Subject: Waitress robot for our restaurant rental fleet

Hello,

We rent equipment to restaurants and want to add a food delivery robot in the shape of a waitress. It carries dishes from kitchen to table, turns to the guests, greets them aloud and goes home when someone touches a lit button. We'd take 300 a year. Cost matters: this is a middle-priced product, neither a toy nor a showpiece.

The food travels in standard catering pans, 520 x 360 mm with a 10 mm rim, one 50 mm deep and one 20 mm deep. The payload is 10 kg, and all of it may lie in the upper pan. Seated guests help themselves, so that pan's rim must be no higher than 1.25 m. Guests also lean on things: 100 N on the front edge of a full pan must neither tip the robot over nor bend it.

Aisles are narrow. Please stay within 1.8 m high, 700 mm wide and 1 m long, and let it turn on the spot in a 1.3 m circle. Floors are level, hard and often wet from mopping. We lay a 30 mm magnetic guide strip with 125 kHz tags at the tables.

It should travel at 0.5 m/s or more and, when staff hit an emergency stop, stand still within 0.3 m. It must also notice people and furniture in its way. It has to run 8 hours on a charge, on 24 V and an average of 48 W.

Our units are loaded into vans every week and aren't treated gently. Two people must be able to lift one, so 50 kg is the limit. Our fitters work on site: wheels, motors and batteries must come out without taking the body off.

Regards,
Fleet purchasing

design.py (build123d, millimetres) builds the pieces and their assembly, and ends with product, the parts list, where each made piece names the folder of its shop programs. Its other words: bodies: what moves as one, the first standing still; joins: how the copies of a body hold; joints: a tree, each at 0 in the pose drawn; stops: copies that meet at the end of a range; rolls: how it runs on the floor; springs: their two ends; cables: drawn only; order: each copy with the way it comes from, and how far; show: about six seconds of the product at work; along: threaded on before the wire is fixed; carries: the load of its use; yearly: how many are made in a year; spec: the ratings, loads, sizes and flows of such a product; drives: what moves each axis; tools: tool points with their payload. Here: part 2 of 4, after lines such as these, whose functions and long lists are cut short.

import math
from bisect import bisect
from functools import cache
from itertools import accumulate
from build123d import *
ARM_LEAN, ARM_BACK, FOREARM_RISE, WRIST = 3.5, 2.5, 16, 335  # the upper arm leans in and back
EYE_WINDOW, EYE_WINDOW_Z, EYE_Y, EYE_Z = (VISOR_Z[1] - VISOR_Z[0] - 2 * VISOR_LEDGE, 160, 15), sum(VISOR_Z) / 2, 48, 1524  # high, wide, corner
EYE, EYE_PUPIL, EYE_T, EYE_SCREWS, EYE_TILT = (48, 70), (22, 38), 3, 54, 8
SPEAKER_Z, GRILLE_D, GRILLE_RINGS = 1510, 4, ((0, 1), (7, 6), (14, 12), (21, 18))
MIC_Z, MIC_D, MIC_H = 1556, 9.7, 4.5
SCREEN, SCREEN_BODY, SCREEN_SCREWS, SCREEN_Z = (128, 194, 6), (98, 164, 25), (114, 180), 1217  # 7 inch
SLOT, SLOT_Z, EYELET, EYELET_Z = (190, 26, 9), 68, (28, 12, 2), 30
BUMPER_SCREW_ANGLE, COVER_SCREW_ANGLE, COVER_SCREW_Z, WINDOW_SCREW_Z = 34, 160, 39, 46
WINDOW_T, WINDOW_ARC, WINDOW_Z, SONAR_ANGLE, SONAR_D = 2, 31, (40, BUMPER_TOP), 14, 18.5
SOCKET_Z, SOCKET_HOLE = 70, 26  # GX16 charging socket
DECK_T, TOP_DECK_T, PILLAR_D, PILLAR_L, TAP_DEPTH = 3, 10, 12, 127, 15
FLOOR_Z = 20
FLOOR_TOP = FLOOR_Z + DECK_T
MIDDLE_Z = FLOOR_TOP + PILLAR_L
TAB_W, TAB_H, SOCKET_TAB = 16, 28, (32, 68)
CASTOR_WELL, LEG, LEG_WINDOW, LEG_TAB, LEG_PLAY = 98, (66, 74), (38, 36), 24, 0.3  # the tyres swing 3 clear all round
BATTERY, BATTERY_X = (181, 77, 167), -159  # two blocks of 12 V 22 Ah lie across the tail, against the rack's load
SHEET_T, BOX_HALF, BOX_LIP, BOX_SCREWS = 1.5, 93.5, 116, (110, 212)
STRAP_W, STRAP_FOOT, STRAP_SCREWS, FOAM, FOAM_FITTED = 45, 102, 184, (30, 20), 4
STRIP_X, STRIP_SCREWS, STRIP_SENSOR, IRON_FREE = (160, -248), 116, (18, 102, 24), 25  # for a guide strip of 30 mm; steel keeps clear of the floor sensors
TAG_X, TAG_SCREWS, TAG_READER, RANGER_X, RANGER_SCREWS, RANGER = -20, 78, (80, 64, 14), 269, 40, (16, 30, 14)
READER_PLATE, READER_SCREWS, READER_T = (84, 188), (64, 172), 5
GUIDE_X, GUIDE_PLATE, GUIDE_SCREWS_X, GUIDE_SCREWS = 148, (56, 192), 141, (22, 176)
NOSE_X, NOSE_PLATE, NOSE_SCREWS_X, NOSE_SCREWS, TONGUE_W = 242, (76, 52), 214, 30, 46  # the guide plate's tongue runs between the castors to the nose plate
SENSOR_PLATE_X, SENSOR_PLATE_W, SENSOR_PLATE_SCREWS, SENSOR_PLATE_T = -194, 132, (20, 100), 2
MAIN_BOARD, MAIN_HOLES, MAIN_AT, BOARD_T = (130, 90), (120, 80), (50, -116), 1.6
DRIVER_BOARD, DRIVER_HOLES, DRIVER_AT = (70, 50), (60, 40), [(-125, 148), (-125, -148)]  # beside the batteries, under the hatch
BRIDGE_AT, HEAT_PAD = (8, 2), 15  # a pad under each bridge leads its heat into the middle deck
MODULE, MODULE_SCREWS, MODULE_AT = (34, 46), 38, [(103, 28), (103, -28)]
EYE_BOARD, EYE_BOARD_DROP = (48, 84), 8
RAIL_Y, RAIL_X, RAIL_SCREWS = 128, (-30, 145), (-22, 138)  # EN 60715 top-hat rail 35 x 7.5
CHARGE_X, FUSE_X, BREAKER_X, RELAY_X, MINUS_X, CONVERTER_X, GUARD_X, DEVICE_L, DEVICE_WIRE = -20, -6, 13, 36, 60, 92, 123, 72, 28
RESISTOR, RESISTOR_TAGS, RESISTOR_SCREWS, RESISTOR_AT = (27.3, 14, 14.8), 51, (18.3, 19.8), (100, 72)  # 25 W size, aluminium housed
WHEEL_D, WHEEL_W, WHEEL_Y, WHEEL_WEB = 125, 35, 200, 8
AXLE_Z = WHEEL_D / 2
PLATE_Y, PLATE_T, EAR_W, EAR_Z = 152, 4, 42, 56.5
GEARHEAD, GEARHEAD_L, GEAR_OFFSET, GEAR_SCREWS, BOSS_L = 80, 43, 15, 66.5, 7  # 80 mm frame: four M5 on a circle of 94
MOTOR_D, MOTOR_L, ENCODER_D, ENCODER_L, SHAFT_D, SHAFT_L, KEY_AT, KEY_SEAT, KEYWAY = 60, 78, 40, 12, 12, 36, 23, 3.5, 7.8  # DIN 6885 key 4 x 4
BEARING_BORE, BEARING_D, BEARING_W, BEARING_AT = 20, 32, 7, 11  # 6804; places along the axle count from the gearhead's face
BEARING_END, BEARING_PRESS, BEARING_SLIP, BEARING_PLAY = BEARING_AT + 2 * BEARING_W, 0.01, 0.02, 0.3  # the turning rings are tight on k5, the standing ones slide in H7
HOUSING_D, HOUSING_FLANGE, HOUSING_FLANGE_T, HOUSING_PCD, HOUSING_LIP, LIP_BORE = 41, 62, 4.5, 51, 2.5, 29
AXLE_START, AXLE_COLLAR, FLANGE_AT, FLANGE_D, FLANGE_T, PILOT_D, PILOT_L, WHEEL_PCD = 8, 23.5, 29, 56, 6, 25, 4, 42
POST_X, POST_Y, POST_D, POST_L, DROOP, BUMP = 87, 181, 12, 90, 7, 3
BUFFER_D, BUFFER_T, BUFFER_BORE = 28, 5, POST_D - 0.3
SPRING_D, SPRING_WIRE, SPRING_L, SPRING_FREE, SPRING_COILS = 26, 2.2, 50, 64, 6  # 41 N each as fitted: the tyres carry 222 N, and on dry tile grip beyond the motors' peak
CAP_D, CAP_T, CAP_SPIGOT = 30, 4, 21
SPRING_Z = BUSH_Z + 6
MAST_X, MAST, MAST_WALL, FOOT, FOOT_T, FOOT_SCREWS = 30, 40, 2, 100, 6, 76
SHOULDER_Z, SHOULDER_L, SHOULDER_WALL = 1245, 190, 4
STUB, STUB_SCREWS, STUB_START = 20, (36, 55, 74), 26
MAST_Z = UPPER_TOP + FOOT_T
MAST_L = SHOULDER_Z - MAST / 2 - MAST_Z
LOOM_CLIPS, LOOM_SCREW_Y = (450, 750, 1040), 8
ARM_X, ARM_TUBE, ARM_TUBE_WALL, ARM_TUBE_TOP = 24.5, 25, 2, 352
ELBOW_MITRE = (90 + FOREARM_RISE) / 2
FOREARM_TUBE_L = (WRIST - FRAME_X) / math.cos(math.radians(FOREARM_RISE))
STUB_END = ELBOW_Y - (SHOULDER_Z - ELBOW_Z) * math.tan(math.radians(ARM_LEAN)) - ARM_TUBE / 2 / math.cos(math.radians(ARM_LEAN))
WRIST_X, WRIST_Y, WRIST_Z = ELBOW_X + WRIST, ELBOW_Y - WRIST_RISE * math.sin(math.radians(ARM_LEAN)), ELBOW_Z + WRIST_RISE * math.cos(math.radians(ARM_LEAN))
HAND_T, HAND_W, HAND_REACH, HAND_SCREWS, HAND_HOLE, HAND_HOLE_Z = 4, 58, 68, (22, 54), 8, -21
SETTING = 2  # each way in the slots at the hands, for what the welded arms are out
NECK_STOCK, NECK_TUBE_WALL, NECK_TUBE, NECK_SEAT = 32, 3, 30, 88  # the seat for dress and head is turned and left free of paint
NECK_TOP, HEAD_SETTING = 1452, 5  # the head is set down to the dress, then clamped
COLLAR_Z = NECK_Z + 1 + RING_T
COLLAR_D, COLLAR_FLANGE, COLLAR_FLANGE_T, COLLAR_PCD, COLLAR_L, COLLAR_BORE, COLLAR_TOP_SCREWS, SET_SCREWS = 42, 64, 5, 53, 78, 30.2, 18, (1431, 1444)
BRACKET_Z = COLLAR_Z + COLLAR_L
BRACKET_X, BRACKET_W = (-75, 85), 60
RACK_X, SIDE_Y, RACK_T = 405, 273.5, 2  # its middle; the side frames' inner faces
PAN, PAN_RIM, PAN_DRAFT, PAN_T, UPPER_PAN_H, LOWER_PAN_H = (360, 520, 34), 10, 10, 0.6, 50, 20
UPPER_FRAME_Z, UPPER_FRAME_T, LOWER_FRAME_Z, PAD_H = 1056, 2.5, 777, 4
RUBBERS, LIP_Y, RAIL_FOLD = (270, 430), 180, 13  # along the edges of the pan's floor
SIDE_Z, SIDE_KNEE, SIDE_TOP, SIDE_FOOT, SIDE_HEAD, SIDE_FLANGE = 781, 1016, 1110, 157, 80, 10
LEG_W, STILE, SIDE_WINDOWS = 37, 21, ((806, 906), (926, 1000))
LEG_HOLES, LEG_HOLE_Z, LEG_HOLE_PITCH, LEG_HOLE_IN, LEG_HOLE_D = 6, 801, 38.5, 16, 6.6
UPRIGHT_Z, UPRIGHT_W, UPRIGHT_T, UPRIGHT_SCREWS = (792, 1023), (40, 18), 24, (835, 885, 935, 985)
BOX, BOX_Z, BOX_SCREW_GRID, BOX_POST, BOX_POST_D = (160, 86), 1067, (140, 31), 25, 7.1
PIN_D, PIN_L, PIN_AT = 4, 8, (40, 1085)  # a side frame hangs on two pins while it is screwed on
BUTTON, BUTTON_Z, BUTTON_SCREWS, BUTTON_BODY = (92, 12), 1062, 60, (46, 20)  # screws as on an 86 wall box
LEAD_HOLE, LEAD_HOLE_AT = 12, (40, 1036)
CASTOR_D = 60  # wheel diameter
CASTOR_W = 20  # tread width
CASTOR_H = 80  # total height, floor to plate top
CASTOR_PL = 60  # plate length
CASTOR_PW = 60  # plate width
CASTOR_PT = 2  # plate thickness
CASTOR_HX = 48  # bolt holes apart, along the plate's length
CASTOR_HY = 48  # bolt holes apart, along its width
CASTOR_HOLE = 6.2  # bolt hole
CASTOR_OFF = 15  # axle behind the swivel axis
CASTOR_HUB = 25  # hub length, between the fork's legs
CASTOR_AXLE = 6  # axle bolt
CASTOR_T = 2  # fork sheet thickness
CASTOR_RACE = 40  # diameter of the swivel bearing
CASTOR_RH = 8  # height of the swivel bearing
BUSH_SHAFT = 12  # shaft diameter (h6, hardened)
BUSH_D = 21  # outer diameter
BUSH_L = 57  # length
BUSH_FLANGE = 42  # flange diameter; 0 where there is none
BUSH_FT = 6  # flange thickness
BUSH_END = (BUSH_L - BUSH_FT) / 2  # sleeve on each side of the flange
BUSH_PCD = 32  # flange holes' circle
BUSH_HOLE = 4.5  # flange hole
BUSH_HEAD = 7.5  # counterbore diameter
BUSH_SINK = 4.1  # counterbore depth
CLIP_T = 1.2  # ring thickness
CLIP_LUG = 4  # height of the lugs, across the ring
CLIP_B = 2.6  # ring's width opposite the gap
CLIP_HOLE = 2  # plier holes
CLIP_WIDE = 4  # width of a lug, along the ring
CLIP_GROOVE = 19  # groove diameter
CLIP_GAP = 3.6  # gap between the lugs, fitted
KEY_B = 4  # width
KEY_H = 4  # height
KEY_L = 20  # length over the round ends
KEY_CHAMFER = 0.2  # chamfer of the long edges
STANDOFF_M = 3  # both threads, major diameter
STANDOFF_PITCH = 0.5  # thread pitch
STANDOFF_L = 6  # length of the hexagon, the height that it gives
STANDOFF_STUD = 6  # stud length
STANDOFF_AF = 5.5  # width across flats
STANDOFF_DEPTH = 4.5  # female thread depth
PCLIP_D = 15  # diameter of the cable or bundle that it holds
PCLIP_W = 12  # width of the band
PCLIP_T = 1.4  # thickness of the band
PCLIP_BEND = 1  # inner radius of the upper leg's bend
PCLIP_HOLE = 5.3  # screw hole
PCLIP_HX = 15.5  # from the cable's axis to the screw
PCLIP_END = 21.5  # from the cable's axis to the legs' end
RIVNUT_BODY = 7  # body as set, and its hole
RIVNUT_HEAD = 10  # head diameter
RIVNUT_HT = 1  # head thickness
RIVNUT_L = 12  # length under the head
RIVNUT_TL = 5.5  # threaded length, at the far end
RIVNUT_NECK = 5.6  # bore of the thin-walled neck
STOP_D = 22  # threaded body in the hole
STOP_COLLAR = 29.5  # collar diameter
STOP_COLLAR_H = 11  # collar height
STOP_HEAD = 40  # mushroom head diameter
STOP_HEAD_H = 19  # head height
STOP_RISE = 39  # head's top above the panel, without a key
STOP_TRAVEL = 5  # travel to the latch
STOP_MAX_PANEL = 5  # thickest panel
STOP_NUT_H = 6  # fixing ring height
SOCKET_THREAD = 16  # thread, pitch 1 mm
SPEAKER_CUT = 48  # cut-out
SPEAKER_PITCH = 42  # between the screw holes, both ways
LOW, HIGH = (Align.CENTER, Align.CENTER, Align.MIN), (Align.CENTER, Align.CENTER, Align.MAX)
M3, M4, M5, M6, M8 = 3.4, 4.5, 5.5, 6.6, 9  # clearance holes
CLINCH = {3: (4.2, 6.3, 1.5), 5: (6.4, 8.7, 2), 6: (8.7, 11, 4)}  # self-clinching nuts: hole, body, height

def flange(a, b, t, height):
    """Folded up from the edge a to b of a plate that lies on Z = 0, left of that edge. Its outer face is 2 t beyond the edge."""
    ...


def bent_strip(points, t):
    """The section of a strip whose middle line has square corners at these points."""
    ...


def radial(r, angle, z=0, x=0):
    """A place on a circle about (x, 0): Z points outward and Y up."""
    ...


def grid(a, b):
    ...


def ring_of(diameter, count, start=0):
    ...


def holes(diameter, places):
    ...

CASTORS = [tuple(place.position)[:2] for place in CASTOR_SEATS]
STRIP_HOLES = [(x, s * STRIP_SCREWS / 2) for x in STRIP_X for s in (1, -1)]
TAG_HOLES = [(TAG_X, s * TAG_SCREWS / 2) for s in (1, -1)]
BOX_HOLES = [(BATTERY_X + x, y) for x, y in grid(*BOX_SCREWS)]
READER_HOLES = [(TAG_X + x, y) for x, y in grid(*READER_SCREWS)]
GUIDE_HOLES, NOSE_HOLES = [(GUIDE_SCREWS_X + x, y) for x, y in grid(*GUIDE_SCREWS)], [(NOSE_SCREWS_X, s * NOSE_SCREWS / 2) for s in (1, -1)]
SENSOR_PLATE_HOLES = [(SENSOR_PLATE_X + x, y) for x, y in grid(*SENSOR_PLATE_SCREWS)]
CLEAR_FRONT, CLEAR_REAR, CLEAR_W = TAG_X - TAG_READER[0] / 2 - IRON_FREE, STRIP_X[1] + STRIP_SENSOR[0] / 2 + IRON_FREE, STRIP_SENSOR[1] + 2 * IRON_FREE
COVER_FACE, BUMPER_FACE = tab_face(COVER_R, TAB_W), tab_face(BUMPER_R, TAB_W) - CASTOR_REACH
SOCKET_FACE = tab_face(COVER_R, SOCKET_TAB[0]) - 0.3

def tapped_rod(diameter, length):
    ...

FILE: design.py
def castor_leg(front):
    high, root = MIDDLE_Z - CASTOR_H, BUMPER_FACE - 2 * DECK_T
    with BuildPart() as leg:
        with BuildSketch():
            Rectangle(LEG[0], LEG[1] - 4 * DECK_T)
            holes(CLINCH[6][0], grid(CASTOR_HX, CASTOR_HY))
        extrude(amount=DECK_T)
        for s in (1, -1):
            add(flange((s * LEG[0] / 2, s * (LEG[1] / 2 - 2 * DECK_T)), (-s * LEG[0] / 2, s * (LEG[1] / 2 - 2 * DECK_T)), DECK_T, high))
        with BuildSketch(Plane.XY.offset(high)):  # tabs that place it in the middle deck for welding
            with GridLocations(0, LEG[1] - DECK_T, 1, 2):
                Rectangle(LEG_TAB, DECK_T)
        extrude(amount=DECK_T - 0.5)
        with BuildSketch(Plane.XZ):  # windows that save weight
            with Locations((0, high / 2)):
                RectangleRounded(*LEG_WINDOW, 10)
        extrude(amount=LEG[1], both=True, mode=Mode.SUBTRACT)
        if front:  # a tab hangs down outside the wheel's swing and takes the bumper's screw
            with Locations((LEG[0] / 2, 0)):
                Box(root - LEG[0] / 2, TAB_W, DECK_T, align=(Align.MIN, Align.CENTER, Align.MIN))
            add(flange((root, -TAB_W / 2), (root, TAB_W / 2), DECK_T, CASTOR_H + DECK_T - COVER_SCREW_Z + TAB_W / 2).mirror(Plane.XY.offset(DECK_T / 2)))
            with Locations(radial(BUMPER_FACE, 0, COVER_SCREW_Z - CASTOR_H)):
                Cylinder(1.5, 3 * DECK_T, mode=Mode.SUBTRACT)
    return leg.part


def make_castor_leg():
    return castor_leg(False)


def make_front_castor_leg():
    return castor_leg(True)


def make_battery_box():
    y, top = BOX_HALF - SHEET_T / 2, PILLAR_L + DECK_T + SHEET_T / 2
    section = Plane.YZ * bent_strip([(-BOX_LIP, top), (-y, top), (-y, SHEET_T / 2), (y, SHEET_T / 2), (y, top), (BOX_LIP, top)], SHEET_T)
    with BuildPart() as box:
        extrude(section, amount=BATTERY[1] - 5, both=True)
        with BuildSketch():  # no steel near the rear sensor, and room for the tips of its plate's screws
            with Locations((CLEAR_REAR - BATTERY_X, 0)):
                RectangleRounded(BATTERY[1], CLEAR_W, 6, align=(Align.MAX, Align.CENTER))
            with Locations(*[(x - BATTERY_X, y) for x, y in SENSOR_PLATE_HOLES]):
                Circle(3)
        extrude(amount=SHEET_T, mode=Mode.SUBTRACT)
        with Locations(*[(x - BATTERY_X, y, top) for x, y in BOX_HOLES]):
            Hole(M5 / 2)
    return box.part


def make_battery_strap():
    x, top = BATTERY[1] + 1 + SHEET_T / 2, SHEET_T + BATTERY[2] + FOAM_FITTED - PILLAR_L - DECK_T + SHEET_T / 2
    section = Plane.XZ * bent_strip([(-STRAP_FOOT, SHEET_T / 2), (-x, SHEET_T / 2), (-x, top), (x, top), (x, SHEET_T / 2), (STRAP_FOOT, SHEET_T / 2)], SHEET_T)
    with BuildPart() as strap:
        extrude(section, amount=STRAP_W / 2, both=True)
        with GridLocations(STRAP_SCREWS, 0, 2, 1):
            Hole(M5 / 2)
    return strap.part


def make_reader_plate():  # plastic, under the floor deck: it carries the tag reader
    with BuildPart() as plate:
        with BuildSketch():
            with Locations((TAG_X, 0)):
                RectangleRounded(*READER_PLATE, 6)
            holes(M3, READER_HOLES)
            holes(4, TAG_HOLES)  # for M3 inserts
        extrude(amount=READER_T)
    return plate.part


def make_guide_plate():  # plastic, under the floor deck: it carries the front strip sensor
    with BuildPart() as plate:
        with BuildSketch():
            with Locations((GUIDE_X, 0)):
                RectangleRounded(*GUIDE_PLATE, 6)
                RectangleRounded(NOSE_SCREWS_X + 8 - GUIDE_X, TONGUE_W, 6, align=(Align.MIN, Align.CENTER))
            holes(CASTOR_WELL, CASTORS[:2])
            holes(M3, GUIDE_HOLES + NOSE_HOLES)
            holes(4, STRIP_HOLES[:2])  # for M3 inserts
        extrude(amount=READER_T)
    return plate.part


def make_sensor_plate():  # aluminium, under the floor deck: it carries the rear strip sensor and the charging socket
    t, root = SENSOR_PLATE_T, 2 * SENSOR_PLATE_T - SOCKET_FACE
    with BuildPart() as plate:
        with BuildSketch():
            with Locations((SENSOR_PLATE_X + SENSOR_PLATE_SCREWS[0], 0)):
                RectangleRounded(100, SENSOR_PLATE_W, 6, align=(Align.MAX, Align.CENTER))
            Circle(-root - 1, mode=Mode.INTERSECT)
            with Locations((root, 0)):
                Rectangle(8, SOCKET_TAB[0], align=(Align.MIN, Align.CENTER))
            holes(M3, SENSOR_PLATE_HOLES)
            holes(CLINCH[3][0], STRIP_HOLES[2:])
        extrude(amount=t)
        add(flange((root, SOCKET_TAB[0] / 2), (root, -SOCKET_TAB[0] / 2), t, SOCKET_TAB[1]))
        with Locations(radial(SOCKET_FACE, 180, SOCKET_Z - FLOOR_Z + t)):
            Cylinder(SOCKET_THREAD / 2 + 0.1, 3 * t, mode=Mode.SUBTRACT)
    return plate.part


# ---- Drive unit: Z runs out along the axle from the gearhead's face, Y is up
GEAR_HOLES = [(x, GEAR_OFFSET + y) for x, y in grid(GEAR_SCREWS, GEAR_SCREWS)]


def make_drive_plate():
    root, side, low, top = EAR_Z - AXLE_Z + 2 * PLATE_T, GEARHEAD / 2 + 4, -HOUSING_FLANGE / 2, GEAR_OFFSET + GEARHEAD / 2 + 3
    near, far, reach = POST_X - EAR_W / 2, POST_X + EAR_W / 2, POST_Y - PLATE_Y
    right = [(side, low), (side, root + 6), (near, root + 6), (near, root), (far, root), (far, root + 20), (side, top)]
    with BuildPart() as plate:
        with BuildSketch() as web:
            Polygon(*right, *((-x, y) for x, y in right[::-1]), align=None)
            fillet([v for v in web.vertices() if abs(v.Y - root) > 1], 4)
            Circle(BEARING_D / 2 + 0.5, mode=Mode.SUBTRACT)
            holes(M5, GEAR_HOLES)
            holes(3, ring_of(HOUSING_PCD, 4, 45))
        extrude(amount=PLATE_T)
        add(flange((near, root), (far, root), PLATE_T, reach + EAR_W / 2))
        add(flange((-far, root), (-near, root), PLATE_T, reach + EAR_W / 2))
        fillet(plate.edges().filter_by(Axis.Y).group_by(Axis.Z)[-1], EAR_W / 2 - 1)  # round ears clear the base cover
        with BuildSketch(Plane.XZ):  # seats of the ball bushes
            with Locations((POST_X, reach), (-POST_X, reach)):
                Circle(BUSH_D / 2)
                with Locations(*ring_of(BUSH_PCD, 4, 45)):
                    Circle(2)
        extrude(amount=20, mode=Mode.SUBTRACT)
    return plate.part


def turned(*profile):
    """A body of revolution about Z from its (radius, z) corners."""
    with BuildPart() as body:
        with BuildSketch(Plane.XZ):
            Polygon(*profile, align=None)
        revolve(axis=Axis.Z)
    return body.part


def make_bearing_housing():
    end, seat_r = BEARING_END + HOUSING_LIP, (BEARING_D + BEARING_SLIP) / 2
    body = turned((seat_r, PLATE_T + 0.5), (seat_r + 0.5, PLATE_T), (HOUSING_FLANGE / 2, PLATE_T), (HOUSING_FLANGE / 2, PLATE_T + HOUSING_FLANGE_T), (HOUSING_D / 2, PLATE_T + HOUSING_FLANGE_T),
                  (HOUSING_D / 2, end - 0.5), (HOUSING_D / 2 - 0.5, end), (LIP_BORE / 2, end), (LIP_BORE / 2, BEARING_END), (seat_r, BEARING_END))
    with BuildPart() as housing:
        add(body)
        with PolarLocations(HOUSING_PCD / 2, 4, 45):
            Hole(M3 / 2, 20)
    return housing.part


def make_bearing_spacer():
    with BuildPart() as spacer:
        Cylinder(BEARING_D / 2 - 0.05, BEARING_AT - BOSS_L - BEARING_PLAY, align=LOW)
        Hole(LIP_BORE / 2 - 0.25)
    return spacer.part


def make_axle():
    r, end, groove = (BEARING_BORE + BEARING_PRESS) / 2, FLANGE_AT + FLANGE_T + PILOT_L, BEARING_AT - CLIP_T - 0.1
    body = turned((SHAFT_D / 2, AXLE_START + 0.5), (SHAFT_D / 2 + 0.5, AXLE_START), (r - 0.3, AXLE_START), (r, AXLE_START + 0.3), (r, groove), (CLIP_GROOVE / 2, groove), (CLIP_GROOVE / 2, BEARING_AT), (r, BEARING_AT),
                  (r, BEARING_END), (AXLE_COLLAR / 2, BEARING_END), (AXLE_COLLAR / 2, FLANGE_AT), (FLANGE_D / 2, FLANGE_AT), (FLANGE_D / 2, FLANGE_AT + FLANGE_T),
                  (PILOT_D / 2 - 0.02, FLANGE_AT + FLANGE_T), (PILOT_D / 2 - 0.02, end - 0.5), (PILOT_D / 2 - 0.52, end), (SHAFT_D / 2, end))
    with BuildPart() as axle:
        add(body)
        Box(KEYWAY, KEY_B, 2 * end, align=(Align.MIN, Align.CENTER, Align.CENTER), mode=Mode.SUBTRACT)
        with PolarLocations(WHEEL_PCD / 2, 4, 45):
            Hole(2.5, 2 * end)
    return axle.part


def make_post():
    return tapped_rod(POST_D, POST_L)


def make_buffer():
    with BuildPart() as buffer:
        Cylinder(BUFFER_D / 2, BUFFER_T, align=LOW)
        Hole(BUFFER_BORE / 2)
    return buffer.part


def make_spring():
    with BuildPart() as spring:
        Cylinder(SPRING_D / 2, SPRING_L, align=LOW)
        Hole(SPRING_D / 2 - SPRING_WIRE)
    return spring.part


CAP_SEAT = FLOOR_TOP + POST_L - SPRING_Z - SPRING_L
CAP_LOW = BUSH_END + BUMP - SPRING_L


def make_spring_cap():  # Z = 0 bears on the spring; the spigot guides it and ends the wheel's rise
    low, bore = CAP_LOW, POST_D / 2 + 0.05
    body = turned((bore, low), (CAP_SPIGOT / 2 - 0.5, low), (CAP_SPIGOT / 2, low + 0.5), (CAP_SPIGOT / 2, 0), (CAP_D / 2, 0), (CAP_D / 2, CAP_T), (M6 / 2, CAP_T), (M6 / 2, CAP_SEAT), (bore, CAP_SEAT))
    with BuildPart() as cap:
        add(body)
    return cap.part


# ---- Mast and arm frames: tubes run along Z
def box_tube(side, wall, length, start=0, end=0):
    """Square tube from Z = 0, its ends mitred by these angles toward X."""
    rise = [math.tan(math.radians(a)) * side for a in (start, end)]
    with BuildPart() as tube:
        with BuildSketch(Plane.XY.offset(-2 * side)):
            RectangleRounded(side, side, 2 * wall)
            RectangleRounded(side - 2 * wall, side - 2 * wall, wall, mode=Mode.SUBTRACT)
        extrude(amount=length + 4 * side)
        with BuildSketch(Plane.XZ):
            Polygon((-side, -rise[0]), (side, rise[0]), (side, length + rise[1]), (-side, length - rise[1]), align=None)
        extrude(amount=side, both=True, mode=Mode.INTERSECT)
    return tube.part


def make_mast_foot():
    with BuildPart() as foot:
        with BuildSketch():
            RectangleRounded(FOOT, FOOT, 8)
            holes(M8, grid(FOOT_SCREWS, FOOT_SCREWS))
            Circle(6, mode=Mode.SUBTRACT)  # vent
        extrude(amount=FOOT_T)
    return foot.part


def make_mast():
    tube = box_tube(MAST, MAST_WALL, MAST_L)
    with BuildPart() as mast:
        add(tube)
        with Locations(*[Plane((-MAST / 2, LOOM_SCREW_Y, z - MAST_Z), z_dir=(1, 0, 0)) for z in LOOM_CLIPS]):
            Cylinder(RIVNUT_BODY / 2, 4 * MAST_WALL, mode=Mode.SUBTRACT)
    return mast.part


def make_shoulder_bar():
    tube = box_tube(MAST, SHOULDER_WALL, SHOULDER_L)
    with BuildPart() as bar:
        add(tube)
        with Locations(*[Plane((-MAST / 2, 0, SHOULDER_L / 2 + s * y), z_dir=(1, 0, 0)) for y in STUB_SCREWS for s in (1, -1)]):
            Cylinder(M6 / 2, 4 * SHOULDER_WALL, mode=Mode.SUBTRACT)
    return bar.part


def make_neck_tube():
    r, bore, top = NECK_TUBE / 2, NECK_STOCK / 2 - NECK_TUBE_WALL, NECK_TOP - SHOULDER_Z - MAST / 2
    body = turned((bore, 0), (NECK_STOCK / 2, 0), (NECK_STOCK / 2, top - NECK_SEAT), (r, top - NECK_SEAT), (r, top - 1), (r - 1, top), (bore, top))
    with BuildPart() as tube:
        add(body)
    return tube.part


def make_arm_stub():  # square bar, tapped through, so that it serves left and right
    length, rise = STUB_END - STUB_START, STUB / 2 * math.tan(math.radians(ARM_LEAN))
    with BuildPart() as stub:
        with BuildSketch(Plane.XZ):
            Polygon((-STUB / 2, 0), (STUB / 2, 0), (STUB / 2, length + rise), (-STUB / 2, length - rise), align=None)
        extrude(amount=STUB / 2, both=True)
        with Locations(*[Plane((0, 0, y - STUB_START), z_dir=(0, 1, 0)) for y in STUB_SCREWS]):
            Cylinder(3, STUB, mode=Mode.SUBTRACT)
    return stub.part


def make_upper_arm_tube():
    tube = box_tube(ARM_TUBE, ARM_TUBE_WALL, ARM_TUBE_TOP, start=ELBOW_MITRE)
    with BuildPart() as upper:
        add(tube)
    return upper.part


def make_forearm_tube():
    tube = box_tube(ARM_TUBE, ARM_TUBE_WALL, FOREARM_TUBE_L, start=ELBOW_MITRE, end=FOREARM_RISE)
    with BuildPart() as forearm:
        add(tube)
    return forearm.part


def make_hand_plate():  # closes the wrist and carries the rack: Y is up, Z forward
    root = UPPER_FRAME_Z - WRIST_Z - 2 * HAND_T
    with BuildPart() as hand:
        with BuildSketch():
            Circle(HAND_W / 2)
            Rectangle(HAND_W, root, align=(Align.CENTER, Align.MIN))
            holes(HAND_HOLE, [(0, HAND_HOLE_Z)])
        extrude(amount=HAND_T)
        add(flange((HAND_W / 2, root), (-HAND_W / 2, root), HAND_T, HAND_REACH))
        with BuildSketch(Plane.XZ.offset(-root)):
            with Locations(*[(0, z) for z in HAND_SCREWS]):
                SlotCenterToCenter(2 * SETTING, M6, rotation=90)
        extrude(amount=-2 * HAND_T, mode=Mode.SUBTRACT)
    return hand.part


def make_head_collar():
    r, floor = COLLAR_BORE / 2, NECK_TOP + HEAD_SETTING - COLLAR_Z
    body = turned((r, 1), (r + 1, 0), (COLLAR_FLANGE / 2, 0), (COLLAR_FLANGE / 2, COLLAR_FLANGE_T), (COLLAR_D / 2, COLLAR_FLANGE_T), (COLLAR_D / 2, COLLAR_L - 0.5), (COLLAR_D / 2 - 0.5, COLLAR_L),
                  (4, COLLAR_L), (4, floor), (r, floor))
    with BuildPart() as collar:
        add(body)
        with Locations(*ring_of(COLLAR_PCD, 3)):
            Hole(M4 / 2, 2 * COLLAR_FLANGE_T)
        with Locations((0, COLLAR_TOP_SCREWS / 2, COLLAR_L), (0, -COLLAR_TOP_SCREWS / 2, COLLAR_L)):
            Hole(2, 10)
        with Locations(*[Plane((0, 0, z - COLLAR_Z), z_dir=(-1, 0, 0)) for z in SET_SCREWS]):
            Cylinder(3, COLLAR_D, align=LOW, mode=Mode.SUBTRACT)
    return collar.part


def eye_place(side):
    """On the head bracket's front wall: Z forward, Y up."""
    return Location(Plane((BRACKET_X[1], side * EYE_Y, EYE_Z), (0, 1, 0), (1, 0, 0))) * Rot(0, 0, -side * EYE_TILT)


def make_head_bracket():  # carries the eyes in front and the loudspeaker behind
    rear, front, eye_z = BRACKET_X[0] - MAST_X, BRACKET_X[1] - MAST_X, EYE_Z - BRACKET_Z
    with BuildPart() as bracket:
        with BuildSketch():
            with Locations(((rear + front) / 2, 0)):
                Rectangle(front - rear - 4 * SHEET_T, BRACKET_W)
            holes(M4, [(0, COLLAR_TOP_SCREWS / 2), (0, -COLLAR_TOP_SCREWS / 2)])
        extrude(amount=SHEET_T)
        add(flange((front - 2 * SHEET_T, -BRACKET_W / 2), (front - 2 * SHEET_T, BRACKET_W / 2), SHEET_T, eye_z))
        add(flange((rear + 2 * SHEET_T, BRACKET_W / 2), (rear + 2 * SHEET_T, -BRACKET_W / 2), SHEET_T, SPEAKER_Z - BRACKET_Z + BRACKET_W / 2))
        with BuildSketch(Plane.YZ.offset(front)):
            with Locations((0, eye_z)):
                RectangleRounded(2 * EYE_Y + 24, EYE_SCREWS + 16, 6)
        extrude(amount=-SHEET_T)
        with Locations(*[Pos(-MAST_X, 0, -BRACKET_Z) * eye_place(s) * Pos(0, v * EYE_SCREWS / 2) for s in (1, -1) for v in (1, -1)]):
            Cylinder(M3 / 2, 4 * SHEET_T, mode=Mode.SUBTRACT)
        with BuildSketch(Plane.YZ.offset(rear)):
            with Locations((0, SPEAKER_Z - BRACKET_Z)):
                Circle(SPEAKER_CUT / 2)
                with GridLocations(SPEAKER_PITCH, SPEAKER_PITCH, 2, 2):
                    Circle(M3 / 2)
        extrude(amount=SHEET_T, mode=Mode.SUBTRACT)
    return bracket.part


# ---- Rack. Side frame, upright and boxes: X along the rack, Y is the height, Z outward, but inward for the boxes
def leg_edge(z):
    return SIDE_FOOT + (SIDE_HEAD - SIDE_FOOT) * (z - SIDE_Z) / (SIDE_KNEE - SIDE_Z)


LEG_HOLE_PLACES = [(s * (leg_edge(z) - LEG_HOLE_IN), z) for z in (LEG_HOLE_Z + k * LEG_HOLE_PITCH for k in range(LEG_HOLES)) for s in (1, -1)]
BOX_SCREW_PLACES = [(s * BOX_SCREW_GRID[0] / 2, BOX_Z + k * BOX_SCREW_GRID[1]) for k in (-1, 0, 1) for s in (1, -1)]
PIN_PLACES = [(s * PIN_AT[0], PIN_AT[1]) for s in (1, -1)]


def make_side_frame():
    t, low = RACK_T, SIDE_Z + 2 * RACK_T
    edge = lambda s, z: (s * (leg_edge(z) - 2 * t), z)
    with BuildPart() as frame:
        with BuildSketch():
            Polygon(edge(-1, low), edge(1, low), edge(1, SIDE_KNEE), (SIDE_HEAD, SIDE_KNEE + 6), (SIDE_HEAD, SIDE_TOP), (-SIDE_HEAD, SIDE_TOP), (-SIDE_HEAD, SIDE_KNEE + 6), edge(-1, SIDE_KNEE), align=None)
            with BuildSketch(mode=Mode.SUBTRACT) as windows:
                for a, b in SIDE_WINDOWS:
                    Polygon((STILE, a), (leg_edge(a) - LEG_W, a), (leg_edge(b) - LEG_W, b), (STILE, b), align=None)
                fillet(windows.vertices(), 7)
                mirror(about=Plane.YZ)
            holes(LEG_HOLE_D, LEG_HOLE_PLACES)
            holes(BOX_POST_D, BOX_SCREW_PLACES)
            holes(PIN_D, PIN_PLACES)
            holes(M5, [(0, z) for z in UPRIGHT_SCREWS])
            holes(LEAD_HOLE, [(s * LEAD_HOLE_AT[0], LEAD_HOLE_AT[1]) for s in (1, -1)])
        extrude(amount=t)
        add(flange(edge(1, low + 6), edge(1, SIDE_KNEE - 3), t, SIDE_FLANGE))
        add(flange(edge(-1, SIDE_KNEE - 3), edge(-1, low + 6), t, SIDE_FLANGE))
        add(flange((edge(-1, low)[0] + 2, low), (edge(1, low)[0] - 2, low), t, SIDE_FLANGE))
    return frame.part


def upright_outline():
    (low, top), (foot, head) = UPRIGHT_Z, UPRIGHT_W
    with BuildSketch() as outline:
        with BuildLine():
            Polyline((foot / 2, low + foot / 2), (head / 2, top), (-head / 2, top), (-foot / 2, low + foot / 2))
            ThreePointArc((-foot / 2, low + foot / 2), (0, low), (foot / 2, low + foot / 2))
        make_face()
    return outline.sketch

def make_upright():
    outline = upright_outline()
    with BuildPart() as upright:
        extrude(outline, amount=UPRIGHT_T, dir=(0, 0, 1))
        with Locations(*[(0, z) for z in UPRIGHT_SCREWS]):  # M5
            Cylinder(2.5, 12, align=LOW, mode=Mode.SUBTRACT)
            Cylinder(2.1, 16, align=LOW, mode=Mode.SUBTRACT)
    return upright.part


def side_box(for_button):
    """A folded tray that lies on its face, Z toward the side frame."""
    t, x, y = RACK_T, BOX[0] / 2 - 2 * RACK_T, BOX[1] / 2 - 2 * RACK_T
    with BuildPart() as box:
        with BuildSketch():
            Rectangle(2 * x, 2 * y)
            holes(M4, [(u, z - BOX_Z) for u, z in BOX_SCREW_PLACES])
            if for_button:
                with Locations((0, BUTTON_Z - BOX_Z)):
                    RectangleRounded(BUTTON_BODY[0] + 2, BUTTON_BODY[0] + 2, 3, mode=Mode.SUBTRACT)
                    holes(M4, [(BUTTON_SCREWS / 2, 0), (-BUTTON_SCREWS / 2, 0)])
        extrude(amount=t)
        for a, b in (((x, 0.5 - y), (x, y - 0.5)), ((x - 0.5, y), (0.5 - x, y))):
            for s in (1, -1):
                add(flange((s * a[0], s * a[1]), (s * b[0], s * b[1]), t, BOX_POST - 0.2))
    return box.part


def make_button_box():
    return side_box(True)


def make_blank_box():
    return side_box(False)


def lip_x(depth, rise, t):
    """The outer face of a lip that stands clear of a pan of this depth, so far above its bottom."""
    return round(PAN[0] / 2 - PAN_RIM - (depth - rise) * math.tan(math.radians(PAN_DRAFT)) + t + 1.5)


def pan_frame(t, long, end, cheek, cheek_h, lip, lip_h, plate_holes, cheek_holes):
    """Two rails between the side frames, with a cheek at each end and four lips that keep the pan in place."""
    y, lip_y, lip_w, rail = SIDE_Y - 2 * t, LIP_Y, 24, 36
    with BuildPart() as frame:
        with BuildSketch():
            shoulder = y - min(long - cheek, 80) / 2  # the corners stay under the pan
            right = [(cheek / 2, -y), (long / 2, -shoulder), (long / 2, shoulder), (cheek / 2, y)]
            Polygon(*right, *((-u, -v) for u, v in right), align=None)
            with GridLocations(0, 2 * lip_y, 1, 2):
                Rectangle(2 * lip - 4 * t, lip_w)
            RectangleRounded(long - 2 * rail, 2 * (y - end), 20, mode=Mode.SUBTRACT)
            if plate_holes:
                with Locations(*plate_holes):
                    SlotCenterToCenter(2 * SETTING, M6, rotation=90, mode=Mode.SUBTRACT)
        extrude(amount=t)
        for s in (1, -1):
            add(flange((s * cheek / 2, s * y), (-s * cheek / 2, s * y), t, cheek_h))
            add(flange((s * long / 2, -s * (lip_y - lip_w)), (s * long / 2, s * (lip_y - lip_w)), t, RAIL_FOLD).mirror(Plane.XY.offset(t / 2)))  # the rails' edges are folded down
            for v in (lip_y, -lip_y):
                add(flange((s * (lip - 2 * t), v - s * lip_w / 2), (s * (lip - 2 * t), v + s * lip_w / 2), t, lip_h))
        with BuildSketch(Plane.XZ):
            for diameter, places in cheek_holes.items():
                with Locations(*places):
                    Circle(diameter / 2)
        extrude(amount=SIDE_Y, both=True, mode=Mode.SUBTRACT)
    return frame.part


HAND_HOLES = [(WRIST_X + x - RACK_X, s * WRIST_Y) for s in (1, -1) for x in HAND_SCREWS]
PAN_PADS = [(s * RUBBERS[0] / 2, k * RUBBERS[1] / 2) for s in (1, -1) for k in (1, 0, -1)]


def make_upper_pan_frame():
    cheek_holes = {d: [(x, z - UPPER_FRAME_Z) for x, z in places] for d, places in ((M4, BOX_SCREW_PLACES[2:]), (PIN_D + 0.2, PIN_PLACES))}
    return pan_frame(UPPER_FRAME_T, RUBBERS[0] + 24, 80, BOX[0], SIDE_TOP - 4 - UPPER_FRAME_Z, lip_x(UPPER_PAN_H, 9, UPPER_FRAME_T), 15, HAND_HOLES, cheek_holes)


def make_lower_pan_frame():
    cheek_holes = {CLINCH[6][0]: [(x, z - LOWER_FRAME_Z) for x, z in LEG_HOLE_PLACES[:2]]}
    return pan_frame(RACK_T, 292, 60, 288, LEG_HOLE_Z + 9 - LOWER_FRAME_Z, lip_x(LOWER_PAN_H, 9, RACK_T), 11, None, cheek_holes)


# ---- Boards
def board(size, mounts, drop=0):
    with BuildPart() as bare:
        with BuildSketch():
            with Locations((0, -drop)):
                RectangleRounded(*size, 3)
            holes(3.2, mounts)
        extrude(amount=BOARD_T)
    return bare.part


def make_main_board():
    return board(MAIN_BOARD, grid(*MAIN_HOLES))


def make_driver_board():
    return board(DRIVER_BOARD, grid(*DRIVER_HOLES))


def make_eye_board():
    return board(EYE_BOARD, [(0, EYE_SCREWS / 2), (0, -EYE_SCREWS / 2)], EYE_BOARD_DROP)


# ---- Bought units
def pan(depth, corner):
    """Deep-drawn catering pan with a flat rim, standing on Z = 0."""
    def tub(inset):
        with BuildPart() as body:
            with BuildSketch(Plane.XY.offset(depth)):
                RectangleRounded(*(v - 2 * (PAN_RIM + inset) for v in PAN[:2]), PAN[2] - 4 - inset)
            extrude(amount=inset - depth, taper=PAN_DRAFT)
            fillet(body.edges().group_by(Axis.Z)[0], corner - inset)
        return body.part
    outside, inside = tub(0), tub(PAN_T)
    with BuildPart() as dish:
        with BuildSketch(Plane.XY.offset(depth)):  # rim with a turned-down edge
            RectangleRounded(*PAN)
        extrude(amount=-3)
        fillet(dish.edges().group_by(Axis.Z)[-1], 1.5)
        with BuildSketch(Plane.XY.offset(depth - PAN_T)):
            RectangleRounded(PAN[0] - 3, PAN[1] - 3, PAN[2] - 1.5)
        extrude(amount=-3, mode=Mode.SUBTRACT)
        add(outside)
        add(inside, mode=Mode.SUBTRACT)
    return dish.part


def make_upper_pan():
    return pan(UPPER_PAN_H, 15)


def make_lower_pan():
    return pan(LOWER_PAN_H, 8)


def make_gearmotor():
    with BuildPart() as motor:
        with BuildSketch():
            with Locations((0, GEAR_OFFSET)):
                RectangleRounded(GEARHEAD, GEARHEAD, 7)
        extrude(amount=-GEARHEAD_L)
        with Locations((0, GEAR_OFFSET, -GEARHEAD_L)):
            Cylinder(MOTOR_D / 2, MOTOR_L, align=HIGH)
            Cylinder(ENCODER_D / 2, MOTOR_L + ENCODER_L, align=HIGH)
        Cylinder(BEARING_D / 2 - 0.02, BOSS_L, align=LOW)
        with Locations((0, 0, BOSS_L)):
            Hole(SHAFT_D / 2 + 0.03, BOSS_L + 30)
        with Locations((0, 0, -15)):  # room of the output gear
            Cylinder(20.1, 10.1, mode=Mode.SUBTRACT)
        with Locations(*GEAR_HOLES):
            Hole(2.5, 14)
    return motor.part


def make_gearmotor_shaft():
    with BuildPart() as shaft:
        with Locations((0, 0, -29.9)):
            Cylinder(SHAFT_D / 2 - 0.015, SHAFT_L + 29.9, align=LOW)
        chamfer(shaft.edges().group_by(Axis.Z)[-1], 0.5)
        with Locations((0, 0, -15)):  # output gear
            Cylinder(20, 10)
        with BuildSketch(Plane.YZ.offset(KEY_SEAT)):
            with Locations((0, KEY_AT)):
                SlotOverall(KEY_L, KEY_B - 0.02, rotation=90)  # P9
        extrude(amount=SHAFT_D, mode=Mode.SUBTRACT)
    return shaft.part


def make_wheel_hub():  # Z = 0 is the wheel's middle
    web, r, w = PLATE_Y + FLANGE_AT + FLANGE_T - WHEEL_Y, WHEEL_D / 2 - 12, WHEEL_W / 2
    body = turned((PILOT_D / 2, web), (r - 8, web), (r - 5, -w), (r, -w), (r, w), (r - 4, w), (r - 7, web + WHEEL_WEB), (PILOT_D / 2, web + WHEEL_WEB))
    with BuildPart() as hub:
        add(body)
        with PolarLocations(WHEEL_PCD / 2, 4, 45):
            Hole(M5 / 2)
    return hub.part


def make_wheel_tyre():
    with BuildPart() as tyre:
        Cylinder(WHEEL_D / 2, WHEEL_W)
        fillet(tyre.edges().filter_by(GeomType.CIRCLE), 5)
        Hole(WHEEL_D / 2 - 12)
    return tyre.part


def sleeve(outside, bore, length):
    with BuildPart() as ring:
        Cylinder(outside / 2, length, align=LOW)
        Hole(bore / 2)
    return ring.part


def make_bearing_inner():
    return sleeve(23.8, BEARING_BORE, BEARING_W)


def make_bearing_outer():  # with its seals
    return turned((12, 0.3), (14.2, 0.3), (14.2, 0), (BEARING_D / 2, 0), (BEARING_D / 2, BEARING_W), (14.2, BEARING_W), (14.2, BEARING_W - 0.3), (12, BEARING_W - 0.3))


TERMINAL_X, TERMINAL_Y, TERMINAL_Z = 12 - BATTERY[0] / 2, BATTERY[1] / 2 - 11, BATTERY[2] - 4


def make_battery():
    with BuildPart() as battery:
        with BuildSketch():
            RectangleRounded(BATTERY[0], BATTERY[1] - 0.5, 4)
        extrude(amount=BATTERY[2])
        chamfer(battery.edges().group_by(Axis.Z)[0], 2)
        with Locations((TERMINAL_X, TERMINAL_Y, TERMINAL_Z - 8), (TERMINAL_X, -TERMINAL_Y, TERMINAL_Z - 8)):  # sunk M5 terminals
            Box(26, 24, 20, align=LOW, mode=Mode.SUBTRACT)
            Cylinder(6, 8, align=LOW)
    return battery.part


def eared_box(size, pitch, hole, ear_t):
    """A sensor's housing on Z = 0, with a screw ear at each end."""
    with BuildPart() as unit:
        with BuildSketch():
            RectangleRounded(size[0], size[1], 2)
        extrude(amount=size[2])
        fillet(unit.edges().group_by(Axis.Z)[-1], 1)
        with BuildSketch():
            SlotCenterToCenter(pitch, 2.5 * hole, rotation=90)
            holes(hole, [(0, pitch / 2), (0, -pitch / 2)])
        extrude(amount=ear_t)
    return unit.part


def make_strip_sensor():
    return eared_box(STRIP_SENSOR, STRIP_SCREWS, M3, 3)


def make_tag_reader():
    return eared_box(TAG_READER, TAG_SCREWS, M3, 3)


def make_infrared_sensor():
    housing = eared_box(RANGER, RANGER_SCREWS, M3, 3)
    with BuildPart() as sensor:
        add(housing)
        with BuildSketch(Plane.YZ.offset(RANGER[0] / 2)):  # sender's and receiver's lenses
            with Locations(*[(s * EYELET[0] / 4, EYELET_Z - FLOOR_TOP) for s in (1, -1)]):
                Circle(5)
        extrude(amount=9)
    return sensor.part


def make_ultrasonic_sensor():
    return turned((0, -22), (SONAR_D / 2, -22), (SONAR_D / 2, 0), (11, 0), (11, 1), (10, 2), (7.5, 2), (7.5, 1.5), (0, 1.5))


def make_module():  # voice player and radio receiver share this outline
    with BuildPart() as module:
        with BuildSketch():
            RectangleRounded(*MODULE, 2)
            holes(3.2, [(0, MODULE_SCREWS / 2), (0, -MODULE_SCREWS / 2)])
        extrude(amount=BOARD_T)
        with Locations((0, 0, BOARD_T)):
            Box(16, 18, 3, align=LOW)
            with GridLocations(26, 0, 2, 1):  # keyed sockets
                Box(6, 12, 7, align=LOW)
    return module.part


def make_brake_resistor():
    with BuildPart() as resistor:
        Box(*RESISTOR, align=LOW)
        chamfer(resistor.edges().filter_by(Axis.X).group_by(Axis.Z)[-1], 3)
        with Locations(*[(x, y) for x, y in grid(*RESISTOR_SCREWS)[1:3]]):  # two ears, on a diagonal
            Box(9, 8, 2, align=LOW)
            Hole(M3 / 2)
        with Locations((0, 0, RESISTOR[2] / 2)):  # solder tags
            Cylinder(1, RESISTOR_TAGS, rotation=(0, 90, 0))
    return resistor.part


def make_loom_plug(ways, pitch):
    """A socket on its adhesive base, with the keyed plug latched in it from +X."""
    long, wide, high = 4.5 * pitch, ways / 2 * pitch + 1, 2 * pitch + 1
    with BuildPart() as pair:
        Box(long, wide + 2, high + 2, align=(Align.MAX, Align.CENTER, Align.MIN))
        with Locations((0, 0, 1)):
            Box(long, wide, high, align=(Align.MIN, Align.CENTER, Align.MIN))
        with Locations((0, 0, high + 1)):  # latch
            Box(long, pitch, 2.5, align=LOW)
    return pair.part


def make_foam_pad():  # 6 thick when free; drawn as the strap squeezes it
    with BuildPart() as pad:
        Box(*FOAM, FOAM_FITTED, align=HIGH)
    return pad.part


def make_heat_pad():  # 7 thick when free; drawn as the board squeezes it
    with BuildPart() as pad:
        Box(HEAT_PAD, HEAT_PAD, STANDOFF_L, align=LOW)
    return pad.part


def make_rail():
    right = [(13.5, 0), (13.5, 6.5), (17.5, 6.5), (17.5, 7.5), (12.5, 7.5), (12.5, 1)]
    with BuildPart() as rail:
        with BuildSketch(Plane.YZ.offset(RAIL_X[0])):
            Polygon(*right, *((-y, z) for y, z in right[::-1]), align=None)
        extrude(amount=RAIL_X[1] - RAIL_X[0])
        with Locations(*[(x, 0) for x in RAIL_SCREWS]):
            Hole(M4 / 2)
    return rail.part


def rail_device(wide, high, lever=False):
    """A device that clips on the rail; its wires go in at both ends."""
    right = [(DEVICE_L / 2, 4), (DEVICE_L / 2, 0.7 * high), (22.5, 0.7 * high), (22.5, high)]
    with BuildPart() as device:
        with BuildSketch(Plane.YZ):
            Polygon(*right, *((-y, z) for y, z in right[::-1]), align=None)
            with Locations((0, 7.5)):
                Rectangle(35.1, 1.05, align=(Align.CENTER, Align.MAX), mode=Mode.SUBTRACT)
                Rectangle(32, 4, align=(Align.CENTER, Align.MAX), mode=Mode.SUBTRACT)
        extrude(amount=wide / 2, both=True)
        with Locations((0, 29, 0.7 * high), (0, -29, 0.7 * high)):  # terminal screws
            Hole(3, 6)
        if lever:
            with Locations((0, 6, high)):
                Box(wide - 6, 8, 8, align=LOW)
    return device.part


def make_screen():
    with BuildPart() as screen:
        with BuildSketch():
            RectangleRounded(SCREEN[0], SCREEN[1], 6)
            holes(M3, grid(*SCREEN_SCREWS))
        extrude(amount=SCREEN[2])
        with BuildSketch(Plane.XY.offset(SCREEN[2])):  # the glass lies in from the bezel
            Rectangle(87, 155)
        extrude(amount=-1, mode=Mode.SUBTRACT)
        with BuildSketch():
            RectangleRounded(SCREEN_BODY[0], SCREEN_BODY[1], 4)
        extrude(amount=-SCREEN_BODY[2])
    return screen.part


def make_button():
    with BuildPart() as button:
        with BuildSketch():
            RectangleRounded(BUTTON[0], BUTTON[0], 2)
        extrude(amount=BUTTON[1])
        chamfer(button.edges().group_by(Axis.Z)[-1], 0.8)
        with BuildSketch():
            RectangleRounded(BUTTON_BODY[0], BUTTON_BODY[0], 3)
        extrude(amount=-BUTTON_BODY[1])
        with GridLocations(BUTTON_SCREWS, 0, 2, 1):
            Cylinder(2, 8, align=LOW, mode=Mode.SUBTRACT)
    return button.part


def make_microphone():
    with BuildPart() as capsule:
        Cylinder(MIC_D / 2, MIC_H, align=HIGH)
        fillet(capsule.edges().filter_by(GeomType.CIRCLE), 0.25)
        Hole(0.6, 1)  # sound port
    return capsule.part


def make_grommet(hole, bore, panel):  # push-in kind: a flange in front, a tapered barb behind
    lip, barb, lip_t = hole / 2 + 1.5, hole / 2 + 0.5, 2
    with BuildPart() as grommet:
        with BuildSketch(Plane.XZ) as section:
            Polygon((bore / 2, lip_t), (bore / 2, -panel - lip_t), (hole / 2 - 0.5, -panel - lip_t), (barb, -panel), (hole / 2, -panel), (hole / 2, 0), (lip, 0), (lip, lip_t), align=None)
            fillet(section.vertices().group_by(Axis.Y)[-1], 0.8)
        revolve(axis=Axis.Z)
    return grommet.part


def make_pan_pad():
    with BuildPart() as pad:
        Cone(5.05, 6, PAD_H, align=HIGH)
    return pad.part


@cache
def make_cap_screw(d, length):  # ISO 4762
    with BuildPart() as screw:
        Cylinder({3: 5.5, 4: 7, 5: 8.5, 6: 10, 8: 13}[d] / 2, d, align=LOW)
        chamfer(screw.edges().group_by(Axis.Z)[-1], d / 10)
        Cylinder(d / 2, length, align=HIGH)
        with BuildSketch(Plane.XY.offset(d)):
            RegularPolygon({3: 2.5, 4: 3, 5: 4, 6: 5, 8: 6}[d] / 2, 6, major_radius=False)
        extrude(amount=-0.55 * d, mode=Mode.SUBTRACT)
    return screw.part


@cache
def make_button_screw(d, length):  # ISO 7380
    r, high = {3: 5.7, 4: 7.6, 5: 9.5, 6: 10.5}[d] / 2, 0.55 * d
    with BuildPart() as screw:
        with BuildSketch(Plane.XZ):
            with BuildLine():
                Polyline((0.42 * d, high), (0, high), (0, -length), (d / 2, -length), (d / 2, 0), (r, 0), (r, 0.15 * high))
                RadiusArc((r, 0.15 * high), (0.42 * d, high), -1.2 * r)
            make_face()
        revolve(axis=Axis.Z)
        with BuildSketch(Plane.XY.offset(high)):
            RegularPolygon({3: 2, 4: 2.5, 5: 3, 6: 4}[d] / 2, 6, major_radius=False)
        extrude(amount=-0.6 * high, mode=Mode.SUBTRACT)
    return screw.part


def make_thumb_screw():  # M5 x 10, high type; the knurl is not drawn
    with BuildPart() as screw:
        Cylinder(5, 7.5, align=LOW)
        with Locations((0, 0, 7.5)):
            Cylinder(10, 4, align=LOW)
        Cylinder(2.5, 10, align=HIGH)
    return screw.part


def make_set_screw():  # ISO 4026 M6 x 8
    with BuildPart() as screw:
        Cylinder(3, 8, align=HIGH)
        chamfer(screw.edges().group_by(Axis.Z)[0], 0.6)
        with BuildSketch():
            RegularPolygon(1.5, 6, major_radius=False)
        extrude(amount=-3, mode=Mode.SUBTRACT)
    return screw.part


@cache
def make_nut(d, nylon=0):  # ISO 4032; with a nylon ring, ISO 7040
    flats, high = {3: (5.5, 2.4), 4: (7, 3.2), 6: (10, 5.2)}[d]
    with BuildPart() as nut:
        with BuildSketch():
            RegularPolygon(flats / 2, 6, major_radius=False)
        extrude(amount=high)
        if nylon:
            with Locations((0, 0, high)):
                Cone(0.47 * flats, 0.4 * flats, nylon, align=LOW)
        Hole(d / 2)
    return nut.part


def make_lock_nut(d):
    return make_nut(d, 1.8)


@cache
def make_clinch_nut(d):
    shank, body, high = CLINCH[d]
    with BuildPart() as nut:
        Cylinder(body / 2, high, align=LOW)
        Cylinder(shank / 2, 0.9, align=HIGH)
        Hole(d / 2)
    return nut.part


def make_pilot_pin(d=PIN_D, length=PIN_L):  # a self-clinching stud; its head lies flush in the sheet's far face, Z = 0
    with BuildPart() as pin:
        Cylinder(d / 2, length, align=LOW)
        chamfer(pin.edges().group_by(Axis.Z)[-1], {4: 0.45, 5: 0.6}[d])
    return pin.part


def make_rivet_nut():
    with BuildPart() as nut:
        Cylinder(RIVNUT_HEAD / 2, RIVNUT_HT, align=LOW)
        Cylinder(RIVNUT_BODY / 2, RIVNUT_L, align=HIGH)
        chamfer(nut.faces().sort_by(Axis.Z)[0].edges(), 0.4)
        Hole(2.5)
        with Locations((0, 0, RIVNUT_TL - RIVNUT_L)):  # the neck that folds
            Cylinder(RIVNUT_NECK / 2, RIVNUT_L, align=LOW, mode=Mode.SUBTRACT)
    return nut.part


@cache
def make_insert(d, length):
    with BuildPart() as insert:
        Cylinder(d / 2 + 0.5, length, align=HIGH)
        Hole(d / 2)
    return insert.part


def make_castor_plate():
    with BuildPart() as plate:
        with Locations((0, 0, -CASTOR_PT / 2)):
            Box(CASTOR_PL, CASTOR_PW, CASTOR_PT)
        fillet(plate.edges().filter_by(Axis.Z), 2.5 * CASTOR_PT)
        with GridLocations(CASTOR_HX, CASTOR_HY, 2, 2):
            Hole(CASTOR_HOLE / 2)
        with Locations((0, 0, -CASTOR_PT)):  # upper ball race
            Cone(0.36 * CASTOR_RACE, 0.46 * CASTOR_RACE, 0.45 * CASTOR_RH, rotation=(180, 0, 0), align=(Align.CENTER, Align.CENTER, Align.MIN))
        floor = CASTOR_PT + CASTOR_RH + CASTOR_T
        with Locations((0, 0, -floor / 2 - 0.2)):  # king pin, riveted under the fork
            Cylinder(CASTOR_AXLE / 2 + 1, floor + 0.4 - CASTOR_PT)
        with Locations((0, 0, -floor - 0.2)):
            Cone(0.8 * CASTOR_AXLE + 1, 0.6 * CASTOR_AXLE, 0.3 * CASTOR_AXLE, rotation=(180, 0, 0), align=(Align.CENTER, Align.CENTER, Align.MIN))
        Cylinder(0.8 * CASTOR_AXLE, CASTOR_PT, mode=Mode.SUBTRACT)  # the pin's head lies sunk in the plate
    return plate.part


def make_castor_fork():
    top, axle = -CASTOR_PT - CASTOR_RH, CASTOR_D / 2 - CASTOR_H
    with BuildPart() as fork:
        with BuildSketch(Plane.YZ):  # bent sheet: a crown and two legs
            with Locations((0, top - CASTOR_H)):
                RectangleRounded(CASTOR_HUB + 2 * CASTOR_T, 2 * CASTOR_H, 2.5 * CASTOR_T)
                RectangleRounded(CASTOR_HUB, 2 * CASTOR_H - 2 * CASTOR_T, 1.5 * CASTOR_T, mode=Mode.SUBTRACT)
        extrude(amount=2 * CASTOR_D, both=True)
        with BuildSketch(Plane.XZ):  # outline from the side
            with Locations((-CASTOR_OFF, axle)):
                Circle(1.3 * CASTOR_AXLE)
            with Locations((0, top - CASTOR_RH / 2)):
                Rectangle(CASTOR_RACE, CASTOR_RH)
            make_hull()
        extrude(amount=CASTOR_D, both=True, mode=Mode.INTERSECT)
        with Locations((0, 0, top)):  # lower ball race
            Cone(CASTOR_RACE / 2, 0.46 * CASTOR_RACE, 0.5 * CASTOR_RH, align=(Align.CENTER, Align.CENTER, Align.MIN))
        with Locations((0, 0, top)):
            Cylinder(CASTOR_AXLE / 2 + 1.1, 3 * CASTOR_RH, mode=Mode.SUBTRACT)
        with Locations(Location((-CASTOR_OFF, 0, axle), (90, 0, 0))):
            Cylinder(CASTOR_AXLE / 2, CASTOR_HUB + 2 * CASTOR_T + 1.3 * CASTOR_AXLE)
        for side in (-1, 1):  # bolt head and nut
            with BuildSketch(Plane((-CASTOR_OFF, side * (CASTOR_HUB / 2 + CASTOR_T), axle), (1, 0, 0), (0, side, 0))):
                RegularPolygon(0.8 * CASTOR_AXLE, 6, major_radius=False)
            extrude(amount=0.65 * CASTOR_AXLE)
    return fork.part


def make_castor_wheel():
    with BuildPart() as wheel:
        with Locations(Location((-CASTOR_OFF, 0, CASTOR_D / 2 - CASTOR_H), (90, 0, 0))):
            Cylinder(CASTOR_D / 2, CASTOR_W)
        fillet(wheel.edges().filter_by(GeomType.CIRCLE), 0.16 * CASTOR_W)
        for side in (-1, 1):
            with Locations(Location((-CASTOR_OFF, side * CASTOR_W / 2, CASTOR_D / 2 - CASTOR_H), (90, 0, 0))):
                Cylinder(0.38 * CASTOR_D, 0.06 * CASTOR_W, mode=Mode.SUBTRACT)  # the rim lies in from the tread
                Cylinder(0.33 * CASTOR_D, 0.6 * CASTOR_W, mode=Mode.SUBTRACT)
        with Locations(Location((-CASTOR_OFF, 0, CASTOR_D / 2 - CASTOR_H), (90, 0, 0))):
            Cylinder(0.9 * CASTOR_AXLE + 2, CASTOR_HUB - 0.4)
            Cylinder(CASTOR_AXLE / 2 + 0.1, 2 * CASTOR_HUB, mode=Mode.SUBTRACT)
    return wheel.part


def make_ball_bush():
    low = (Align.CENTER, Align.CENTER, Align.MIN)
    with BuildPart() as bush:
        Cylinder(BUSH_D / 2, BUSH_L, align=low)
        chamfer(bush.edges().filter_by(GeomType.CIRCLE), BUSH_D * 0.02)
        with Locations((0, 0, BUSH_END)):
            Cylinder(BUSH_FLANGE / 2, BUSH_FT, align=low)
        with Locations(Location((0, 0, BUSH_END), (180, 0, 0))):
            with PolarLocations(BUSH_PCD / 2, 4, 45):
                CounterBoreHole(BUSH_HOLE / 2, BUSH_HEAD / 2, BUSH_SINK, BUSH_FT)
        with Locations((0, 0, 0), (0, 0, BUSH_L - BUSH_D * 0.03)):  # the end seals lie a little inside the sleeve
            Cylinder(BUSH_D * 0.3 + BUSH_SHAFT * 0.2, BUSH_D * 0.03, align=low, mode=Mode.SUBTRACT)
        Cylinder(BUSH_SHAFT / 2 + 0.02, BUSH_L, align=low, mode=Mode.SUBTRACT)
    return bush.part.moved(Location((0, 0, -BUSH_END - BUSH_FT)))  # the flange's seat comes to z = 0


def make_circlip():
    inner = CLIP_GROOVE / 2  # it sits on the groove's floor
    across = CLIP_GAP / 2 + CLIP_WIDE / 2  # from the middle to a plier hole
    with BuildPart() as ring:
        with BuildSketch() as flat:
            with Locations((0, 0.2 * CLIP_B)):
                Circle(inner + 0.8 * CLIP_B)  # off centre: the ring thins towards its lugs
            with Locations((-across, -0.6 * inner), (across, -0.6 * inner)):
                Rectangle(CLIP_WIDE, inner + CLIP_LUG, align=(Align.CENTER, Align.MAX))
            Circle(inner + CLIP_LUG, mode=Mode.INTERSECT)
            Circle(inner, mode=Mode.SUBTRACT)
            Rectangle(CLIP_GAP, inner + 2 * CLIP_LUG, align=(Align.CENTER, Align.MAX), mode=Mode.SUBTRACT)
            fillet(flat.vertices(), 0.15 * CLIP_B)
            down = math.sqrt((inner + CLIP_LUG - CLIP_HOLE) ** 2 - across**2)
            with Locations((-across, -down), (across, -down)):
                Circle(CLIP_HOLE / 2, mode=Mode.SUBTRACT)  # for the pliers
        extrude(amount=CLIP_T)
    return ring.part


def make_key():
    with BuildPart() as key:
        with BuildSketch():
            SlotOverall(KEY_L, KEY_B)
        extrude(amount=KEY_H)
        chamfer(key.faces().sort_by(Axis.Z)[0].edges() + key.faces().sort_by(Axis.Z)[-1].edges(), KEY_CHAMFER)
    return key.part


def make_standoff():
    up, down = (Align.CENTER, Align.CENTER, Align.MIN), (Align.CENTER, Align.CENTER, Align.MAX)
    with BuildPart() as standoff:
        Cylinder(0.59 * STANDOFF_AF, STANDOFF_L, align=up)
        chamfer(standoff.edges().filter_by(GeomType.CIRCLE), 0.08 * STANDOFF_AF)  # turned ends, which cut the hexagon's corners
        with BuildSketch():
            RegularPolygon(STANDOFF_AF / 2, 6, major_radius=False, rotation=30)
        extrude(amount=STANDOFF_L, mode=Mode.INTERSECT)
        with Locations((0, 0, STANDOFF_L)):
            Cylinder(STANDOFF_M / 2, STANDOFF_DEPTH, align=down, mode=Mode.SUBTRACT)  # female thread, at its major diameter
        Cylinder(STANDOFF_M / 2 - 0.65 * STANDOFF_PITCH, 1.5 * STANDOFF_PITCH, align=down)  # undercut
        with Locations((0, 0, -1.5 * STANDOFF_PITCH)):
            Cylinder(STANDOFF_M / 2, STANDOFF_STUD - 1.5 * STANDOFF_PITCH, align=down)  # stud
        chamfer(standoff.edges().group_by(Axis.Z)[0], 0.6 * STANDOFF_PITCH)
    return standoff.part


def make_loom_clip():
    r, b = PCLIP_D / 2 + PCLIP_T / 2, PCLIP_BEND + PCLIP_T / 2  # to the middle of the band: the loop, the upper leg's bend
    zl, zu = r + PCLIP_T / 2, 1.5 * PCLIP_T + 0.2
    fall = math.asin((zl - zu - b) / (r + b))
    xb = (r + b) * math.cos(fall)
    deg = math.degrees(fall)
    with BuildPart() as band:
        with BuildLine(Plane.XZ) as path:
            Line((PCLIP_END, PCLIP_T / 2), (0, PCLIP_T / 2))
            CenterArc((0, zl), r, -90, -270 - deg)
            CenterArc((xb, zu + b), b, 180 - deg, 90 + deg)
            Line((xb, zu), (PCLIP_END, zu))
        with BuildSketch(Plane(origin=(PCLIP_END, 0, PCLIP_T / 2), x_dir=(0, 1, 0), z_dir=(-1, 0, 0))):
            Rectangle(PCLIP_W, PCLIP_T)
        sweep(path=path.line)
        with Locations((PCLIP_HX, 0)):
            Cylinder(PCLIP_HOLE / 2, 10, mode=Mode.SUBTRACT)
        fillet(band.edges().filter_by(Axis.Z).group_by(Axis.X)[-1], 0.4 * PCLIP_W)  # the legs' rounded ends
    return band.part


def make_stop_body():
    with BuildPart() as body:
        Cylinder(STOP_COLLAR / 2, STOP_COLLAR_H, align=(Align.CENTER, Align.CENTER, Align.MIN))
        fillet(body.edges().group_by(Axis.Z)[-1], 1.2)
        Cylinder(STOP_D / 2, STOP_MAX_PANEL + STOP_NUT_H + 2, rotation=(180, 0, 0), align=(Align.CENTER, Align.CENTER, Align.MIN))
        with Locations((0, 0, STOP_COLLAR_H)):
            Cylinder(0.41 * STOP_D + 0.15, 2 * STOP_TRAVEL + 2, mode=Mode.SUBTRACT)  # the head's stem slides here
    return body.part


def make_stop_head():
    with BuildPart() as head:
        with Locations((0, 0, STOP_RISE - STOP_HEAD_H / 2)):
            Cylinder(STOP_HEAD / 2, STOP_HEAD_H)
        fillet(head.edges().group_by(Axis.Z)[-1], 0.5 * STOP_HEAD_H)
        fillet(head.edges().group_by(Axis.Z)[0], 1.5)
        with Locations((0, 0, STOP_COLLAR_H - 0.8)):
            Cylinder(0.41 * STOP_D, STOP_RISE - STOP_COLLAR_H - 2, align=(Align.CENTER, Align.CENTER, Align.MIN))
        with BuildSketch(Plane.XY.offset(STOP_RISE)):  # arrows that show the way to turn
            for a in (0, 120, 240):
                SlotArc(CenterArc((0, 0), 0.19 * STOP_HEAD, a, 60), 0.035 * STOP_HEAD)
                with Locations(Location((0.19 * STOP_HEAD * math.cos(math.radians(a)), 0.19 * STOP_HEAD * math.sin(math.radians(a)), 0), (0, 0, a + 30))):
                    RegularPolygon(0.07 * STOP_HEAD, 3)
        extrude(amount=-0.7, mode=Mode.SUBTRACT)
    return head.part
